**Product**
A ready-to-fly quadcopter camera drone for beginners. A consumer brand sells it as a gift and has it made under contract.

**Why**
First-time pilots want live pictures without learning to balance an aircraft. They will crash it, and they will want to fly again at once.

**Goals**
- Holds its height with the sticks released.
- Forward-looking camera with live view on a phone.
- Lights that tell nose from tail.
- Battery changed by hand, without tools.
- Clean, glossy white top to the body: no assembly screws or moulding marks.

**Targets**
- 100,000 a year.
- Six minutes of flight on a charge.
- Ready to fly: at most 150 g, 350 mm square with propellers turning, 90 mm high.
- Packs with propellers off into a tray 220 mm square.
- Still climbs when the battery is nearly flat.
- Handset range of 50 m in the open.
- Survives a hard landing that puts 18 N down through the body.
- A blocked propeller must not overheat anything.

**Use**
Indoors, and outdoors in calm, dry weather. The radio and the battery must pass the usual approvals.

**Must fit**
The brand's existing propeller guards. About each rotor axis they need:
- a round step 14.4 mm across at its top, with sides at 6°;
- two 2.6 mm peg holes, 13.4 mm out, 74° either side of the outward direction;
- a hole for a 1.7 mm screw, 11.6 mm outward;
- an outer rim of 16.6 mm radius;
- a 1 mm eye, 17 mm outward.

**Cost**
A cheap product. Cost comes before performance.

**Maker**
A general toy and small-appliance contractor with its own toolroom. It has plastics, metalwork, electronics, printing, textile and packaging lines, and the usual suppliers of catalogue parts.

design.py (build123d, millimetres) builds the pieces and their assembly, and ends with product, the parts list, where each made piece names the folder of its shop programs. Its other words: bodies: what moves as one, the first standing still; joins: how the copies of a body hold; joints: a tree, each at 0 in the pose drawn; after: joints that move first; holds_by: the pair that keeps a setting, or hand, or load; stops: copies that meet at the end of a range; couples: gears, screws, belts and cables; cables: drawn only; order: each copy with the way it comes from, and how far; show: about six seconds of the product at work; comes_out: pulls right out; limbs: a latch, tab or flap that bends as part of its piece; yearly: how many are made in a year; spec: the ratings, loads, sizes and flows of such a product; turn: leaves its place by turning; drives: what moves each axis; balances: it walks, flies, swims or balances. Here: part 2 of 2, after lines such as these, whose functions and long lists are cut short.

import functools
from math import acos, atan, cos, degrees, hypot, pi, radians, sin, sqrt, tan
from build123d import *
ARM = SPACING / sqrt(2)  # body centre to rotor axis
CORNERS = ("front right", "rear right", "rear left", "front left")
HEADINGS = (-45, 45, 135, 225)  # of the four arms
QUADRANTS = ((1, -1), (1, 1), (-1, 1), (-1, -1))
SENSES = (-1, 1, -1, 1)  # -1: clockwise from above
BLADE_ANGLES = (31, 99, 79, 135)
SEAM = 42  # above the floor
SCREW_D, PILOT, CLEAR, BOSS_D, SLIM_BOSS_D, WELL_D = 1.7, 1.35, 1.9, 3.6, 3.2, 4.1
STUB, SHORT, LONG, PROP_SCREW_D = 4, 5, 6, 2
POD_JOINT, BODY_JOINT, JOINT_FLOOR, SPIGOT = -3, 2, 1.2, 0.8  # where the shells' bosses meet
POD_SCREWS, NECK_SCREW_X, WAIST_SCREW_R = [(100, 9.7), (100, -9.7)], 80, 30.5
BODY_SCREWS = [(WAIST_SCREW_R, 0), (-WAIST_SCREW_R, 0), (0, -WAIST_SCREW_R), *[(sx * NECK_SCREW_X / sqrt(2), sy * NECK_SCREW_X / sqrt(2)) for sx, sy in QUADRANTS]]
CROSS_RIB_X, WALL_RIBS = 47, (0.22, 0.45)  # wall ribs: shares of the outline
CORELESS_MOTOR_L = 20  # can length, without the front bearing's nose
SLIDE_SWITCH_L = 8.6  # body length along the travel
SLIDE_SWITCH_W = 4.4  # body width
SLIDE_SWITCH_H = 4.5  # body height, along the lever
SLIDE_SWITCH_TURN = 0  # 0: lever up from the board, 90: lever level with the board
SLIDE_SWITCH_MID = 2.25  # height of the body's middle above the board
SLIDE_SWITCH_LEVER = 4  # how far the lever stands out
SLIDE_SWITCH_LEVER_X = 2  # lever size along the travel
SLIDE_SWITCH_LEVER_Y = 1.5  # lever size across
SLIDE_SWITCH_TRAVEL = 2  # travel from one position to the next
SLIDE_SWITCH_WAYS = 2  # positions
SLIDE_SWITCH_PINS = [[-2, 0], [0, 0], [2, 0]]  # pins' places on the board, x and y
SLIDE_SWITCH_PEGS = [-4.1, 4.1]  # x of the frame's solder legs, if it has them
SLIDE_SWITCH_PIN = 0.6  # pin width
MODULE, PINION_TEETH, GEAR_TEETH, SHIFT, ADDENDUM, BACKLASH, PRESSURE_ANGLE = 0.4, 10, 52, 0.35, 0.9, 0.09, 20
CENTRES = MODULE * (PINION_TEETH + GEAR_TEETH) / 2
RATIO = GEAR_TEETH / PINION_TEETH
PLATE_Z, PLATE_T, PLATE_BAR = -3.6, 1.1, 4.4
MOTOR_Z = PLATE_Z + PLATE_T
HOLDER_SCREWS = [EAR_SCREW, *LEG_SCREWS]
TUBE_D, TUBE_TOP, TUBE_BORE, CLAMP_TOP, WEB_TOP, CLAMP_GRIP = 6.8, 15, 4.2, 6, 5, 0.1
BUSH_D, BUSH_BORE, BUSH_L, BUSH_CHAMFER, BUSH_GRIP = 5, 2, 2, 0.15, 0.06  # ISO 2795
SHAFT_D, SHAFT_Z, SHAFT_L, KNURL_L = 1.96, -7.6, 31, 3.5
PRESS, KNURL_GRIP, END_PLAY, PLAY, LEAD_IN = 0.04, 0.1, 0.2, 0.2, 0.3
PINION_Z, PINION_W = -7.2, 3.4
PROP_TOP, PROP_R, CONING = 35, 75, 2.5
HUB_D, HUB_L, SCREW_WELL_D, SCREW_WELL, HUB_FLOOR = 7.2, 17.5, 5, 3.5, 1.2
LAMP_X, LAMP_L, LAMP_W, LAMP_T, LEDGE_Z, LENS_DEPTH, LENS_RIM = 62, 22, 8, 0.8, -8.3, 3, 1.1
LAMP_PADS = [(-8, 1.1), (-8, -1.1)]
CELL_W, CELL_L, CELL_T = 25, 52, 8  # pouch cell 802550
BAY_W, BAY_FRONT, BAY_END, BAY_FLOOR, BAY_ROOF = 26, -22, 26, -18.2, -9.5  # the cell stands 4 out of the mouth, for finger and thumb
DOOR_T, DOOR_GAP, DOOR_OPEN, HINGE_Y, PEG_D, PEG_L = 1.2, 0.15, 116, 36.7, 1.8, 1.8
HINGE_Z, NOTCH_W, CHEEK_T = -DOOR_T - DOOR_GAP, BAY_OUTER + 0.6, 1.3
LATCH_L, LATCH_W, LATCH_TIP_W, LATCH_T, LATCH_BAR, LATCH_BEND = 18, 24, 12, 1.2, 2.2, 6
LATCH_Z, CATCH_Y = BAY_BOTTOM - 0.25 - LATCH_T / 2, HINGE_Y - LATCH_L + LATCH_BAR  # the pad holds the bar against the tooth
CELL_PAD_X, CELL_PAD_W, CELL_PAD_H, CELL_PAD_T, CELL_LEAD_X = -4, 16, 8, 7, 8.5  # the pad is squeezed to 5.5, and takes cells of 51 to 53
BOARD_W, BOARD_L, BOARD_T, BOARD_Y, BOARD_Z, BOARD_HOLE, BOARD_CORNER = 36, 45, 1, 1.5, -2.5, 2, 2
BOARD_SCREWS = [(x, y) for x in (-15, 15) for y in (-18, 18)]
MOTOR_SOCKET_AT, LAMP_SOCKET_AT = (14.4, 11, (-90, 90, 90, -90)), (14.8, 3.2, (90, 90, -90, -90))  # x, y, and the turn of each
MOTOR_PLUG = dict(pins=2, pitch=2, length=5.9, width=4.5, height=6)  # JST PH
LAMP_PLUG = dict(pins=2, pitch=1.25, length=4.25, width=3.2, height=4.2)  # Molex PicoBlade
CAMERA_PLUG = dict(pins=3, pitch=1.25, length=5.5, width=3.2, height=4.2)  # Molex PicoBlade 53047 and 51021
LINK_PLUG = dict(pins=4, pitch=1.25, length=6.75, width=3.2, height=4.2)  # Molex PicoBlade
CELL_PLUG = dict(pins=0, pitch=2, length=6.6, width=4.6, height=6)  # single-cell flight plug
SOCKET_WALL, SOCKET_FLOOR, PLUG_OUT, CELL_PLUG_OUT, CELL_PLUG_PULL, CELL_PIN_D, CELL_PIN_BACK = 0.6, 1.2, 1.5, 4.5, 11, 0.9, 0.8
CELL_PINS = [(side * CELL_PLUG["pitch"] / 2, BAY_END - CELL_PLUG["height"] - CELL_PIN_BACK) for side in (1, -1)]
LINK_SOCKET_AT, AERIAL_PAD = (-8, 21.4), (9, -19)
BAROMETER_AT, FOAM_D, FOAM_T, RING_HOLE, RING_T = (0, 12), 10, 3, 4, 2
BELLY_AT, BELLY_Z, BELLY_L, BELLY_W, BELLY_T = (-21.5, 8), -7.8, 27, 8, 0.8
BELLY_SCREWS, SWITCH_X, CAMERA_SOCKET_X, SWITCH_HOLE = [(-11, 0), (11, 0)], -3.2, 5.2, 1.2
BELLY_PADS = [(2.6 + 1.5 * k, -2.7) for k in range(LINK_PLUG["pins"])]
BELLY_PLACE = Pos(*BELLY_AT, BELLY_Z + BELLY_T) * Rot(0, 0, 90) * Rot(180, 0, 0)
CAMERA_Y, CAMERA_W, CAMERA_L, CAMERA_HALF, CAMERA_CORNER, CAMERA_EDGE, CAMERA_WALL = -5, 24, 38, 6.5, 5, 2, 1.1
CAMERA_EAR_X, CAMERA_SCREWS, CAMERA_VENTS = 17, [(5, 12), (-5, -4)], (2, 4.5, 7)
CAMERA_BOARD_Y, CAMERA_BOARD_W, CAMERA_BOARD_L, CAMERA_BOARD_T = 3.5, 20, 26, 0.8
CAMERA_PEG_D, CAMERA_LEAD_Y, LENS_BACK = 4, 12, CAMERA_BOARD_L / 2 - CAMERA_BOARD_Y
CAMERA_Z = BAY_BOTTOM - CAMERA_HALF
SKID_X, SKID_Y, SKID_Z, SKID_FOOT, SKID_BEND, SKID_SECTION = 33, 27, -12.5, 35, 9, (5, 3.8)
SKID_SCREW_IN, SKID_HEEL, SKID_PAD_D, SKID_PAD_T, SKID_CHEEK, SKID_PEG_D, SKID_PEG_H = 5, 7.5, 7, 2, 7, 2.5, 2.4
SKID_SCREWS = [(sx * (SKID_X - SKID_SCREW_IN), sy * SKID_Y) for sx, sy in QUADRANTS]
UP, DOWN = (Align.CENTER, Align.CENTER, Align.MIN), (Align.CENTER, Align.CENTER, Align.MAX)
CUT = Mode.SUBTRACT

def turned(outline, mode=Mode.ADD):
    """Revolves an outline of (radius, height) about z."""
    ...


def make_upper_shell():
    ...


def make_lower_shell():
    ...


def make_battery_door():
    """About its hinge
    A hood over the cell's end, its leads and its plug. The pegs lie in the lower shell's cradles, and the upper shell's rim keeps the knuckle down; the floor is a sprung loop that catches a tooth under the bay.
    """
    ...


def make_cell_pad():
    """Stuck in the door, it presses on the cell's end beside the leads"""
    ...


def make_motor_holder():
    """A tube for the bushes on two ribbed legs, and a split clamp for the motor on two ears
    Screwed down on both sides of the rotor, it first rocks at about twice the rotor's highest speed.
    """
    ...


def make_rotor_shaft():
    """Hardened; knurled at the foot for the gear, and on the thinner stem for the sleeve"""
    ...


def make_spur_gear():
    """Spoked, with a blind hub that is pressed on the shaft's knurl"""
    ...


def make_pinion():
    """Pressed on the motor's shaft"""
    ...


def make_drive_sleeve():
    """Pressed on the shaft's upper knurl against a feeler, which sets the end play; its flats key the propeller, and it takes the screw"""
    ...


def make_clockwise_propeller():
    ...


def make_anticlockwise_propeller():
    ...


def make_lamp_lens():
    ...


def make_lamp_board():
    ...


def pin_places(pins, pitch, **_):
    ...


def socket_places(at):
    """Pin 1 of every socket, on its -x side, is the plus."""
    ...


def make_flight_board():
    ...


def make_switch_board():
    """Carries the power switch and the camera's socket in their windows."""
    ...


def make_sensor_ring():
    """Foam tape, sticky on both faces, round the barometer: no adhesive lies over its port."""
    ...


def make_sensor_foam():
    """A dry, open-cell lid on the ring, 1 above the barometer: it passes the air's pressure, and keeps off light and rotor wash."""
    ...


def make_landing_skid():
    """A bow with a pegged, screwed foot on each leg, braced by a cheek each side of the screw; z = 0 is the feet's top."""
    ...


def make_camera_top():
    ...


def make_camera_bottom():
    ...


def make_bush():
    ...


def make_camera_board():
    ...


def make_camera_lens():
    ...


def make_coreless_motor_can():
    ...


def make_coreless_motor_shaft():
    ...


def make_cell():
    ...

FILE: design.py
def make_slide_switch_body():
    run = SLIDE_SWITCH_TRAVEL * (SLIDE_SWITCH_WAYS - 1)
    with BuildPart() as body:
        with Locations(Location((0, 0, SLIDE_SWITCH_MID), (SLIDE_SWITCH_TURN, 0, 0))):
            Box(SLIDE_SWITCH_L - 0.4, SLIDE_SWITCH_W - 0.4, SLIDE_SWITCH_H)  # base
            with Locations((0, 0, 0.4)):
                Box(SLIDE_SWITCH_L, SLIDE_SWITCH_W, SLIDE_SWITCH_H - 0.8)  # steel frame folded round it
            with Locations((0, 0, SLIDE_SWITCH_H / 2)):
                Box(SLIDE_SWITCH_LEVER_X + run + 0.2, SLIDE_SWITCH_LEVER_Y + 0.2, 2, mode=Mode.SUBTRACT)
        with Locations(*[(x, y, -1.2) for x, y in SLIDE_SWITCH_PINS]):
            Box(SLIDE_SWITCH_PIN, 0.4, 4)
        for x in SLIDE_SWITCH_PEGS:
            with Locations((x, 0, -1)):
                Box(0.3, 1.1, 4)
    return body.part


def make_slide_switch_lever():
    with BuildPart() as lever:
        with Locations(Location((-SLIDE_SWITCH_TRAVEL * (SLIDE_SWITCH_WAYS - 1) / 2, 0, SLIDE_SWITCH_MID), (SLIDE_SWITCH_TURN, 0, 0))):
            with Locations((0, 0, SLIDE_SWITCH_H / 2 - 0.95)):
                Box(SLIDE_SWITCH_LEVER_X, SLIDE_SWITCH_LEVER_Y, SLIDE_SWITCH_LEVER + 0.95, align=(Align.CENTER, Align.CENTER, Align.MIN))
    return lever.part


def plug_body(length, width, height, mode=Mode.ADD):
    with Locations((0, 0, SOCKET_FLOOR)):
        Box(length - 2 * SOCKET_WALL, width - 2 * SOCKET_WALL, height - SOCKET_FLOOR, align=UP, mode=mode)
        with Locations((0, width / 2 - SOCKET_WALL)):  # key
            Box(1, SOCKET_WALL / 2, height - SOCKET_FLOOR, align=UP, mode=mode)


def make_socket(pins, pitch, length, width, height):
    """A housing with its key; the contacts are left out"""
    with BuildPart() as socket:
        Box(length, width, height, align=UP)
        plug_body(length, width, height, CUT)
        chamfer(socket.faces().sort_by(Axis.Z)[-1].inner_wires()[0].edges().group_by(Axis.Y)[0], LEAD_IN)
        for at in pin_places(pins, pitch):
            with Locations(at):
                Cylinder(0.15 * pitch, BOARD_T + 1.5, align=DOWN)
    return socket.part


def make_plug(pins, pitch, length, width, height):
    """Its head is as large as the socket."""
    with BuildPart() as plug:
        plug_body(length + PRESS, width, height)
        with Locations((0, 0, height)):
            Box(length, width, PLUG_OUT, align=UP)
    return plug.part


def make_cell_socket():
    """Lies under the board, with its pins bent up through it."""
    with BuildPart() as socket:
        add(make_socket(**CELL_PLUG))
        with Locations(*[(x, 0) for x, _ in CELL_PINS]):
            Cylinder(CELL_PIN_D / 2 - 0.05, CELL_PIN_BACK, align=DOWN)
            with Locations(Location((0, CELL_PIN_D / 2, -CELL_PIN_BACK), (90, 0, 0))):
                Cylinder(CELL_PIN_D / 2, CELL_PIN_D / 2 + CELL_PLUG["width"] / 2 + BOARD_T + 0.8, align=UP)
    return socket.part


def make_cell_plug():
    with BuildPart() as plug:
        plug_body(CELL_PLUG["length"] + PRESS, CELL_PLUG["width"], CELL_PLUG["height"] + CELL_PLUG_OUT)
    return plug.part


def make_screw(d, length):
    head_r, head_h = 0.94 * d, 0.83 * d
    with BuildPart() as screw:
        turned([(0, -length), (0.1 * d, -length), (d / 2, 0.8 * d - length), (d / 2, 0), (head_r, 0), (head_r, 0.58 * head_h), (0.68 * head_r, head_h), (0, head_h)])
        with Locations((0, 0, head_h)):
            for turn in (0, 90):
                Box(d, 0.22 * d, 0.5 * d, rotation=(0, 0, turn), align=DOWN, mode=CUT)
    return screw.part


# Places in the product
BODY, FLIP = Pos(0, 0, SEAM), Rot(180, 0, 0)
ARMS = [BODY * Rot(0, 0, heading) for heading in HEADINGS]
DRIVES = [arm * Pos(ARM, 0) for arm in ARMS]
ROTORS = [drive * Rot(0, 0, angle - heading) for drive, angle, heading in zip(DRIVES, BLADE_ANGLES, HEADINGS)]
MOTORS = [drive * Pos(-CENTRES, 0, MOTOR_Z) * FLIP for drive in DRIVES]
BOARD = BODY * Pos(0, 0, BOARD_Z)
MOTOR_SOCKETS, LAMP_SOCKETS = ([BOARD * Pos(0, 0, BOARD_T) * place for place in socket_places(at)] for at in (MOTOR_SOCKET_AT, LAMP_SOCKET_AT))
CAMERA = BODY * Pos(0, CAMERA_Y, CAMERA_Z)
LINK_SOCKET, BAROMETER = (BOARD * Pos(*at, BOARD_T) for at in (LINK_SOCKET_AT, BAROMETER_AT))
BELLY = BODY * BELLY_PLACE
SWITCH, CAMERA_SOCKET = (BELLY * Pos(x, 0, BELLY_T) for x in (SWITCH_X, CAMERA_SOCKET_X))
CELL_SOCKET = BOARD * Pos(0, BAY_END - CELL_PLUG["height"], -CELL_PLUG["width"] / 2) * Rot(-90, 0, 0)
DOOR = BODY * Pos(0, HINGE_Y, HINGE_Z)
SHELL_SCREWS = [arm * Pos(*at, POD_JOINT) for arm in ARMS for at in POD_SCREWS] + [BODY * Pos(*at, BODY_JOINT) for at in BODY_SCREWS]

if __name__ == "__main__":
    clockwise, anticlockwise = make_clockwise_propeller(), make_anticlockwise_propeller()
    holder, bush, shaft, gear, pinion, sleeve = make_motor_holder(), make_bush(), make_rotor_shaft(), make_spur_gear(), make_pinion(), make_drive_sleeve()
    can, motor_shaft, lens, lamp, skid = make_coreless_motor_can(), make_coreless_motor_shaft(), make_lamp_lens(), make_lamp_board(), make_landing_skid()
    motor_socket, motor_plug, lamp_socket, lamp_plug = make_socket(**MOTOR_PLUG), make_plug(**MOTOR_PLUG), make_socket(**LAMP_PLUG), make_plug(**LAMP_PLUG)
    stub, short, long, prop_screw = make_screw(SCREW_D, STUB), make_screw(SCREW_D, SHORT), make_screw(SCREW_D, LONG), make_screw(PROP_SCREW_D, LONG)
    assembly = Compound(children=[
        BODY * make_lower_shell(),  # Lower shell-1
        BODY * make_upper_shell(),  # Upper shell-1
        *[place * Pos(0, 0, -JOINT_FLOOR) * FLIP * long for place in SHELL_SCREWS],  # Shell screw
        *[rotor * clockwise for rotor in ROTORS[0::2]],  # Clockwise propeller
        *[rotor * anticlockwise for rotor in ROTORS[1::2]],  # Anticlockwise propeller
        *[rotor * Pos(0, 0, PROP_TOP - SCREW_WELL) * prop_screw for rotor in ROTORS],  # Propeller screw
        *[rotor * sleeve for rotor in ROTORS],  # Drive sleeve
        *[drive * Pos(0, 0, SHAFT_Z) * shaft for drive in DRIVES],  # Rotor shaft
        *[drive * Rot(0, 0, 180 / GEAR_TEETH) * gear for drive in DRIVES],  # Spur gear
        *[drive * holder for drive in DRIVES],  # Motor holder
        *[drive * Pos(0, 0, z) * bush for drive in DRIVES for z in (PLATE_Z, TUBE_TOP - BUSH_L)],  # Bush
        *[drive * Pos(*at, MOTOR_Z) * short for drive in DRIVES for at in HOLDER_SCREWS],  # Holder screw
        *[motor * can for motor in MOTORS],  # Motor can
        *[motor * motor_shaft for motor in MOTORS],  # Motor shaft
        *[drive * Pos(-CENTRES, 0, PINION_Z) * pinion for drive in DRIVES],  # Pinion
        *[arm * Pos(LAMP_X, 0, LEDGE_Z) * lens for arm in ARMS[0::3]],  # Front lamp lens
        *[arm * Pos(LAMP_X, 0, LEDGE_Z) * lens for arm in ARMS[1:3]],  # Rear lamp lens
        *[arm * Pos(LAMP_X, 0, LEDGE_Z + LENS_RIM + LAMP_T) * FLIP * lamp for arm in ARMS],  # Lamp board
        BOARD * make_flight_board(),  # Flight board-1
        *[BOARD * Pos(*at, BOARD_T) * short for at in BOARD_SCREWS],  # Board screw
        BAROMETER * make_sensor_ring(),  # Sensor ring-1
        BAROMETER * Pos(0, 0, RING_T) * make_sensor_foam(),  # Sensor foam-1
        *[place * motor_socket for place in MOTOR_SOCKETS],  # Motor socket
        *[place * motor_plug for place in MOTOR_SOCKETS],  # Motor plug
        *[place * lamp_socket for place in LAMP_SOCKETS],  # Lamp socket
        *[place * lamp_plug for place in LAMP_SOCKETS],  # Lamp plug
        LINK_SOCKET * make_socket(**LINK_PLUG),  # Link socket-1
        LINK_SOCKET * make_plug(**LINK_PLUG),  # Link plug-1
        BELLY * make_switch_board(),  # Switch board-1
        *[BELLY * Pos(*at) * FLIP * stub for at in BELLY_SCREWS],  # Switch screw
        SWITCH * make_slide_switch_body(),  # Power switch-1
        SWITCH * make_slide_switch_lever(),  # Switch lever-1
        BODY * Pos(0, BAY_FRONT + CELL_L / 2, BAY_FLOOR) * make_cell(),  # Battery-1
        CELL_SOCKET * make_cell_socket(),  # Battery socket-1
        CELL_SOCKET * make_cell_plug(),  # Battery plug-1
        DOOR * make_battery_door(),  # Battery door-1
        BODY * Pos(CELL_PAD_X, HINGE_Y - DOOR_T, BAY_FLOOR + CELL_T / 2) * Rot(90, 0, 0) * make_cell_pad(),  # Cell pad-1
        CAMERA * make_camera_top(),  # Camera top-1
        CAMERA * make_camera_bottom(),  # Camera bottom-1
        CAMERA * make_camera_board(),  # Camera board-1
        CAMERA * make_camera_lens(),  # Camera lens-1
        *[CAMERA * Pos(*at, -CAMERA_BOARD_T / 2 - JOINT_FLOOR) * FLIP * long for at in CAMERA_SCREWS],  # Case screw
        *[CAMERA * Pos(side * CAMERA_EAR_X, 0, CAMERA_HALF - JOINT_FLOOR) * FLIP * short for side in (1, -1)],  # Camera screw
        CAMERA_SOCKET * make_socket(**CAMERA_PLUG),  # Camera socket-1
        CAMERA_SOCKET * make_plug(**CAMERA_PLUG),  # Camera plug-1
        *[BODY * Rot(0, 0, turn) * Pos(SKID_X, 0, SKID_Z) * skid for turn in (0, 180)],  # Landing skid
        *[BODY * Pos(*at, SKID_Z - SKID_PAD_T) * FLIP * long for at in SKID_SCREWS],  # Skid screw
    ])

RISE, FALL = (0, 0, 1), (0, 0, -1)
FOUR = range(1, len(HEADINGS) + 1)
PROPELLERS = [f"{'Clockwise' if sense < 0 else 'Anticlockwise'} propeller-{k // 2 + 1}" for k, sense in enumerate(SENSES)]
LENSES = ["Front lamp lens-1", "Rear lamp lens-1", "Rear lamp lens-2", "Front lamp lens-2"]
BOARD_TOP = BOARD_Z + BOARD_T


def copies(name, count):
    return [f"{name}-{k + 1}" for k in range(count)]


def put(names, way=None, travel=0):
    step = {"put": [names] if isinstance(names, str) else names}
    return {**step, "from": way, "travel": travel} if way else step


def wire(d, colour, points, start, end, bodies=None):
    """A lead through points of the body, which leaves and arrives in the given directions."""
    points = [Vector(p) + BODY.position for p in points]
    ways = [Vector(start), *((b - a).normalized() + (c - b).normalized() for a, b, c in zip(points, points[1:], points[2:])), Vector(end)]
    return {"d": d, "finish": f"{colour} plastic", "through": [[body, list(p), list(way.normalized())] for body, p, way in zip(bodies or ["frame"] * len(points), points, ways)]}


def arm_leads(quadrant, sense):
    """A motor's pair runs from its tail down the cap, past the arm's screw and through the rib's notch; the lamp's pair joins it there."""
    def body(x, y, z):
        return quadrant[0] * x, quadrant[1] * y, z

    def arm(x, y, z):
        return body((x - y) / sqrt(2), (x + y) / sqrt(2), z)

    motor, tail, leads = ARM - CENTRES, MOTOR_Z + CORELESS_MOTOR_L - 0.4, []
    for side, colour in zip((1, -1), ("blue", "red") if sense < 0 else ("black", "white")):  # red and white are plus
        y, (px, py, _), plug = side / 2, MOTOR_SOCKET_AT, BOARD_TOP + MOTOR_PLUG["height"] + PLUG_OUT
        way = [arm(motor, 3 * y, tail), arm(motor - 3.3, 2 * y, tail + 3.2), arm(motor - 6.6, y, tail), arm(motor - 6.9, 1.5 + y, 6), arm(87, 4 + y, 0), arm(NECK_SCREW_X, 5 + y, -1.5),
               arm(LAMP_X, 3 + y, -2), arm(CROSS_RIB_X, 1.6 + y, -2.5), arm(35, y, 3), arm(25, 2 * y - 1.5, plug + 4), body(px, py + side * MOTOR_PLUG["pitch"] / 2, plug)]
        leads.append(wire(0.8, colour, way, RISE, FALL))
    for (x, y), side, colour in zip(LAMP_PADS, (1, -1), ("green", "yellow")[::quadrant[0] * quadrant[1]]):  # yellow is plus
        (px, py, _), plug, back = LAMP_SOCKET_AT, BOARD_TOP + LAMP_PLUG["height"] + PLUG_OUT, LEDGE_Z + LENS_RIM + LAMP_T
        way = [arm(LAMP_X + x, y, back), arm(LAMP_X + x - 3, y / 2 - 0.7, back + 3.2), arm(CROSS_RIB_X - 3, y / 3 - 1.6, -2.5), arm(32, y / 3 - 5, 2),
               body(px + 2.5, py + 3 + side / 2, plug + 3.5), body(px, py + side * LAMP_PLUG["pitch"] / 2, plug)]
        leads.append(wire(0.6, colour, way, RISE, FALL))
    return leads


def body_leads():
    leads, (bx, by), (lx, ly) = [], BELLY_AT, LINK_SOCKET_AT
    plug, end, middle = BAY_END + CELL_PLUG_OUT, BAY_FRONT + CELL_L, BAY_FLOOR + CELL_T / 2
    for (x, _), colour in zip(CELL_PINS, ("red", "black")):  # the cell's own leads loop inside the door, above and beside the pad
        z = BOARD_Z - CELL_PLUG["width"] / 2
        way = [(x, plug, z), (x + 3.4, plug + 3.6, z - 1.4 + x), (CELL_LEAD_X + x - 1.4, plug + 3.6, middle + 4.2 + x / 2), (CELL_LEAD_X + x, end, middle)]
        leads.append(wire(1.4, colour, way, (0, 1, 0), (0, -1, 0), ["plug", "plug", "cell", "cell"]))
    top = BOARD_TOP + LINK_PLUG["height"] + PLUG_OUT
    for (x, y), (pin, _), colour in zip(BELLY_PADS, pin_places(**LINK_PLUG)[::-1], ("grey", "red", "black", "yellow")):  # from the switch board to its plug
        leads.append(wire(0.6, colour, [(bx + y, by + x, BELLY_Z + BELLY_T), (bx + y + 1, by + x + 1, top - 1), (lx + pin - 4, ly - 1.5 - pin / 2, top + 4.5), (lx + pin, ly, top)], RISE, FALL))
    for (pin, _), colour in zip(pin_places(**CAMERA_PLUG), ("red", "black", "yellow")):
        y, level, notch = by + CAMERA_SOCKET_X + pin, CAMERA_Z + 1, CAMERA_Y + CAMERA_LEAD_Y + 0.64 * pin
        way = [(bx, y, BELLY_Z - CAMERA_PLUG["height"] - PLUG_OUT), (bx + 1, y - 2, level + 3.5), (-CAMERA_W / 2 - 2, notch, level), (0.5 - CAMERA_BOARD_W / 2, notch, level)]
        leads.append(wire(0.6, colour, way, FALL, (1, 0, 0)))
    x, y = AERIAL_PAD  # a quarter wave, 31 mm
    return leads + [wire(0.8, "white", [(x, y, BOARD_TOP), (x - 5, y - 1, 5), (x - 27, y - 1, 5)], RISE, (-1, 0, 0))]


def drive_steps(k):
    return {"group": f"drive {k}", "steps": [
        put(f"Motor holder-{k}"), put(f"Bush-{2 * k - 1}", FALL, 8), put(f"Bush-{2 * k}", RISE, 8),
        {"group": f"spindle {k}", "steps": [put(f"Spur gear-{k}"), put(f"Rotor shaft-{k}", RISE, 10)]}, put(f"@spindle {k}", FALL, 35), put(f"Drive sleeve-{k}", RISE, 15),
        {"group": f"motor {k}", "steps": [put([f"Motor can-{k}", f"Motor shaft-{k}"]), put(f"Pinion-{k}", FALL, 8)]}, put(f"@motor {k}", RISE, 40)]}


def made(folder, material, finish, **more):
    return {"folder": folder, "material": material, "finish": finish, **more}


def bought(name, material, finish, grams):
    return {"bought": name, "material": material, "finish": finish, "grams": grams}


WHITE = "#efede9 plastic"
MOTOR, POWER_SWITCH = "coreless motor 8.5 x 20, shaft 1, 3.7 V, 46000 rpm", "slide switch SPDT, 8.6 x 4.4, 2 mm travel, lever 4"
CAMERA_MODULE = "Wi-Fi camera module 2 MP, 3.7 V 0.9 W, with lens"
STUB_SCREW, SHORT_SCREW, LONG_SCREW = ({"bought": f"TAPPING {SCREW_D}x{length}"} for length in (STUB, SHORT, LONG))

product = {
    "name": "Toy camera quadcopter",
    "yearly": 100000,
    "pieces": {
        "Upper shell": made("upper_shell", "ABS", WHITE),
        "Lower shell": made("lower_shell", "ABS", WHITE),
        "Battery door": made("battery_door", "ABS", WHITE),
        "Clockwise propeller": made("clockwise_propeller", "PP", WHITE),
        "Anticlockwise propeller": made("anticlockwise_propeller", "PP", WHITE),
        "Motor holder": made("motor_holder", "PA6", "black plastic"),
        "Spur gear": made("spur_gear", "acetal (POM)", "dark grey plastic"),
        "Pinion": made("pinion", "PA6", "white plastic"),
        "Drive sleeve": made("drive_sleeve", "acetal (POM)", "white plastic"),
        "Rotor shaft": made("rotor_shaft", "stainless steel 420", "steel"),
        "Front lamp lens": made("lamp_lens", "PC", "clear red"),
        "Rear lamp lens": made("lamp_lens", "PC", "clear green"),
        "Lamp board": made("lamp_board", "FR4", "green"),
        "Flight board": made("flight_board", "FR4", "green"),
        "Switch board": made("switch_board", "FR4", "green"),
        "Sensor ring": made("sensor_ring", "foam", "black foam"),
        "Sensor foam": made("sensor_foam", "foam", "black foam"),
        "Cell pad": made("cell_pad", "foam", "black foam"),
        "Camera top": made("camera_top", "ABS", WHITE),
        "Camera bottom": made("camera_bottom", "ABS", WHITE),
        "Landing skid": made("landing_skid", "PP", WHITE),
        "Bush": bought("sintered bronze bush 2 x 5 x 2, sized and oil-soaked", "sintered bronze SINT-A50, oil-soaked", "bronze", 0.22),
        "Motor can": bought(MOTOR, "steel, nickel plated", "nickel", 5.47),
        "Motor shaft": bought(MOTOR, "stainless steel", "steel", 0.18),
        "Battery": bought("lithium polymer pouch cell 802550, 3.7 V, 750 mAh, 25 C, with protection board and thermistor", "foil pouch, lithium polymer", "silver foil", 21),
        "Power switch": bought(POWER_SWITCH, "zinc steel", "zinc steel", 0.37),
        "Switch lever": bought(POWER_SWITCH, "pom", "black plastic", 0.04),
        "Camera board": bought(CAMERA_MODULE, "circuit board", "green plastic", 2.6),
        "Camera lens": bought(CAMERA_MODULE, "PC", "black plastic", 0.8),
        "Motor socket": bought("JST PH board socket, 2 poles, 2 A", "PA6", "white plastic", 0.12),
        "Motor plug": bought("JST PH plug, 2 poles, 2 A", "PA6", "white plastic", 0.1),
        "Lamp socket": bought("Molex PicoBlade board socket, 2 poles, 1 A", "PA6", "ivory plastic", 0.05),
        "Lamp plug": bought("Molex PicoBlade plug, 2 poles, 1 A", "PA6", "ivory plastic", 0.04),
        "Link socket": bought("Molex PicoBlade board socket, 4 poles, 1 A", "PA6", "ivory plastic", 0.1),
        "Link plug": bought("Molex PicoBlade plug, 4 poles, 1 A", "PA6", "ivory plastic", 0.08),
        "Camera socket": bought("Molex PicoBlade board socket, 3 poles, 1 A", "PA6", "ivory plastic", 0.08),
        "Camera plug": bought("Molex PicoBlade plug, 3 poles, 1 A", "PA6", "ivory plastic", 0.06),
        "Battery socket": bought("battery board socket, right angle, 2 poles at 2 mm, keyed, 9 A", "PA6", "white plastic", 0.2),
        "Battery plug": bought("battery plug, 2 poles at 2 mm, keyed, 9 A", "PA6", "white plastic", 0.2),
        # The sleeve's flats carry the torque, not the screw, and the thread that it forms in the acetal locks it.
        "Propeller screw": {"bought": f"TAPPING {PROP_SCREW_D}x{LONG}", "finish": "blackened steel"},
        **{f"{name} screw": LONG_SCREW for name in ("Shell", "Case", "Skid")},
        **{f"{name} screw": SHORT_SCREW for name in ("Holder", "Board", "Camera")},
        "Switch screw": STUB_SCREW,
    },
    "bodies": {
        "frame": ["Lower shell-1"],
        **{f"{corner} rotor": [prop, *(f"{name}-{k}" for name in ("Propeller screw", "Drive sleeve", "Rotor shaft", "Spur gear"))] for k, corner, prop in zip(FOUR, CORNERS, PROPELLERS)},
        **{f"{corner} motor": [f"Motor shaft-{k}", f"Pinion-{k}"] for k, corner in zip(FOUR, CORNERS)},
        "door": ["Battery door-1", "Cell pad-1"],
        "lever": ["Switch lever-1"],
        "cell": ["Battery-1"],
        "plug": ["Battery plug-1"],
    },
    "joins": [
        *[[f"{a}-{k}", f"{b}-{k}", "press"] for k in FOUR for a, b in (("Rotor shaft", "Spur gear"), ("Rotor shaft", "Drive sleeve"), ("Motor shaft", "Pinion"), ("Motor can", "Motor holder"), ("Motor plug", "Motor socket"), ("Lamp plug", "Lamp socket"))],
        *[[f"Bush-{2 * k - n}", f"Motor holder-{k}", "press"] for k in FOUR for n in (0, 1)],
        *[[f"{name}-{k}", "Flight board-1", "solder"] for k in FOUR for name in ("Motor socket", "Lamp socket")],
        *[[lens, other, "glue"] for k, lens in zip(FOUR, LENSES) for other in ("Lower shell-1", f"Lamp board-{k}")],
        *[[f"{name} plug-1", f"{name} socket-1", "press"] for name in ("Link", "Camera")],
        *[[name, "Flight board-1", "solder"] for name in ("Battery socket-1", "Link socket-1")],
        *[[name, "Switch board-1", "solder"] for name in ("Power switch-1", "Camera socket-1")],
        ["Sensor ring-1", "Flight board-1", "glue"],
        ["Sensor foam-1", "Sensor ring-1", "glue"],
        ["Cell pad-1", "Battery door-1", "glue"],
        ["Battery door-1", "Lower shell-1", "snap"],
    ],
    "joints": [
        *[{"name": f"{corner} rotor", "type": "hinge", "on": "frame", "moves": f"{corner} rotor", "at": list(drive.position), "axis": [0, 0, sense]} for corner, drive, sense in zip(CORNERS, DRIVES, SENSES)],
        *[{"name": f"{corner} motor", "type": "hinge", "on": "frame", "moves": f"{corner} motor", "at": list(motor.position), "axis": [0, 0, sense]} for corner, motor, sense in zip(CORNERS, MOTORS, SENSES)],
        {"name": "door", "type": "hinge", "on": "frame", "moves": "door", "at": list(DOOR.position), "axis": [1, 0, 0], "range": [0, DOOR_OPEN], "after": {"latch": LATCH_BEND}, "holds_by": ["latch", "Lower shell-1"]},
        {"name": "cell", "type": "slide", "on": "frame", "moves": "cell", "at": [0, BAY_END, SEAM + BAY_FLOOR], "axis": [0, 1, 0], "range": [0, HINGE_Y - BAY_FRONT],
         "comes_out": True, "after": {"door": DOOR_OPEN, "plug": CELL_PLUG_PULL}},
        {"name": "plug", "type": "slide", "on": "cell", "moves": "plug", "at": list(CELL_SOCKET.position), "axis": [0, 1, 0], "range": [0, CELL_PLUG_PULL],
         "comes_out": True, "after": {"door": DOOR_OPEN}, "holds_by": ["Battery plug-1", "Battery socket-1"]},
        {"name": "power", "type": "slide", "on": "frame", "moves": "lever", "at": list(SWITCH.position), "axis": [0, 1, 0], "range": [0, SLIDE_SWITCH_TRAVEL], "holds_by": ["Switch lever-1", "Power switch-1"]},
    ],
    "limbs": [{"name": "latch", "of": "Battery door-1", "box": [[-LATCH_W / 2 - 0.3, -LATCH_L - 1, LATCH_Z - HINGE_Z - 2], [LATCH_W / 2 + 0.3, -DOOR_T - 0.3, LATCH_Z - HINGE_Z + 2]],
               "at": [0, HINGE_Y - DOOR_T - 0.3, SEAM + LATCH_Z], "axis": [1, 0, 0], "range": [0, LATCH_BEND]}],
    "stops": [{"joint": "door", "at": at, "between": ["Battery door-1", shell]} for at, shell in ((0, "Lower shell-1"), (DOOR_OPEN, "Upper shell-1"))],
    "couples": [{"follows": f"{corner} motor", "drive": f"{corner} rotor", "ratio": -RATIO, "between": [f"Pinion-{k}", f"Spur gear-{k}"]} for k, corner in zip(FOUR, CORNERS)],
    # A rotor lifts 36.5 g at 4250 rpm and 4.7 mN m (1.5 A, 2.8 V). With the losses in cell, switches and leads, full throttle gives 50 g at 4950 rpm and 2 A on a full cell,
    # 44 g on a half-full one and 39 g at 3.5 V, where the lamps flash and the controller lands. Only lightly loaded does it reach 6000 rpm.
    "drives": [{"joint": f"{corner} rotor", "by": [f"Motor can-{k}", f"Motor shaft-{k}"], "rated": 0.005, "peak": 0.0063, "speed": 36000, "brake": False} for k, corner in zip(FOUR, CORNERS)],
    "balances": True,
    # Rails: VBAT, 3.7 V from the cell through its plug and J9, 6.4 A in hover and 8.5 A at most, reaches only the main switch, Q5 and Q7; VSW, behind it, feeds everything;
    # VAUX, 3.7 V 0.39 A, from VSW through the resettable fuse F1 (holds 0.75 A, trips at 1.5 A); +3V0, 60 mA, from VSW by U5.
    # Motors: VSW and the low-side switches Q1 to Q4, through J1 to J4 and a pair of leads in each arm. They have no brake or encoder. A blocked winding (0.72 ohm) would draw 5 A:
    # the controller reads each current on its shunt (R16 to R19), shortens the pulses to hold it to 2 A, and stops all four when one has asked over 3.5 A for 0.3 s.
    # Lamps: VAUX and Q6, through J5 to J8 and a second pair in each arm. Camera: VAUX, ground and trigger, through J10, the link's leads and the socket on the switch board.
    # Sensors: gyro with accelerometer and barometer on the board's I2C bus; the radio is on its SPI bus, with a wire aerial.
    # Stop: the handset's emergency cut takes the four gates low. The power switch works the main switch's gates through the link's fourth lead; off, it cuts the motors' supply too.
    "cables": [lead for quadrant, sense in zip(QUADRANTS, SENSES) for lead in arm_leads(quadrant, sense)] + body_leads(),
    "order": [
        put("Lower shell-1"), put(LENSES, RISE, 20), put(copies("Lamp board", 4), RISE, 20),
        {"group": "switch", "steps": [put("Switch board-1"), put(["Power switch-1", "Switch lever-1"], FALL, 12), put("Camera socket-1", FALL, 12)]},
        put("@switch", RISE, 30), put(copies("Switch screw", len(BELLY_SCREWS)), RISE, 30),
        *[step for k in FOUR for step in (drive_steps(k), put(f"@drive {k}", RISE, 45))], put(copies("Holder screw", 4 * len(HOLDER_SCREWS)), RISE, 40),
        {"group": "electronics", "steps": [put("Flight board-1"), put(copies("Motor socket", 4) + copies("Lamp socket", 4) + ["Link socket-1"], RISE, 12), put("Battery socket-1", FALL, 12),
                                           put("Sensor ring-1", RISE, 12), put("Sensor foam-1", RISE, 12)]},
        put("@electronics", RISE, 40), put(copies("Board screw", 4), RISE, 40), put(copies("Motor plug", 4) + copies("Lamp plug", 4) + ["Link plug-1"], RISE, 35),
        put("Battery-1", (0, 1, 0), 120), put("Battery plug-1", (0, 1, 0), 80),  # with the switch off
        {"group": "door", "steps": [put("Battery door-1"), put("Cell pad-1", (0, -1, 0), 25)]},
        {**put("@door", RISE, 45), "turn": {"at": list(DOOR.position), "axis": [1, 0, 0], "angle": 90}},  # laid open into its cradles, and swung shut
        put("Upper shell-1", RISE, 40), put(copies("Shell screw", len(SHELL_SCREWS)), FALL, 25),
        {"group": "camera", "steps": [put("Camera top-1"), put(["Camera board-1", "Camera lens-1"], FALL, 15), put("Camera bottom-1", FALL, 15), put(copies("Case screw", 2), FALL, 15)]},
        put("@camera", FALL, 20), put(copies("Camera screw", 2), FALL, 25), put("Camera plug-1", FALL, 30),
        put(copies("Landing skid", 2), FALL, 30), put(copies("Skid screw", 4), FALL, 40),
        put(PROPELLERS, RISE, 25), put(copies("Propeller screw", 4), RISE, 15),
    ],
    "show": [
        {"move": {"power": SLIDE_SWITCH_TRAVEL}, "seconds": 0.5},
        {"light": True, "seconds": 0.5},
        {"move": {f"{corner} rotor": 360 for corner in CORNERS}, "seconds": 1.5},
        {"move": {f"{corner} rotor": 2520 for corner in CORNERS}, "seconds": 3.5, "steady": True},
    ],
    "spec": {"grams": 146, "volts": 3.7, "watts": 24, "run_hours": 0.1, "loads": [
        {"on": "Upper shell-1", "newtons": 18, "way": FALL},
        {"on": PROPELLERS[0], "newtons": 0.55, "way": RISE},
    ]},
}
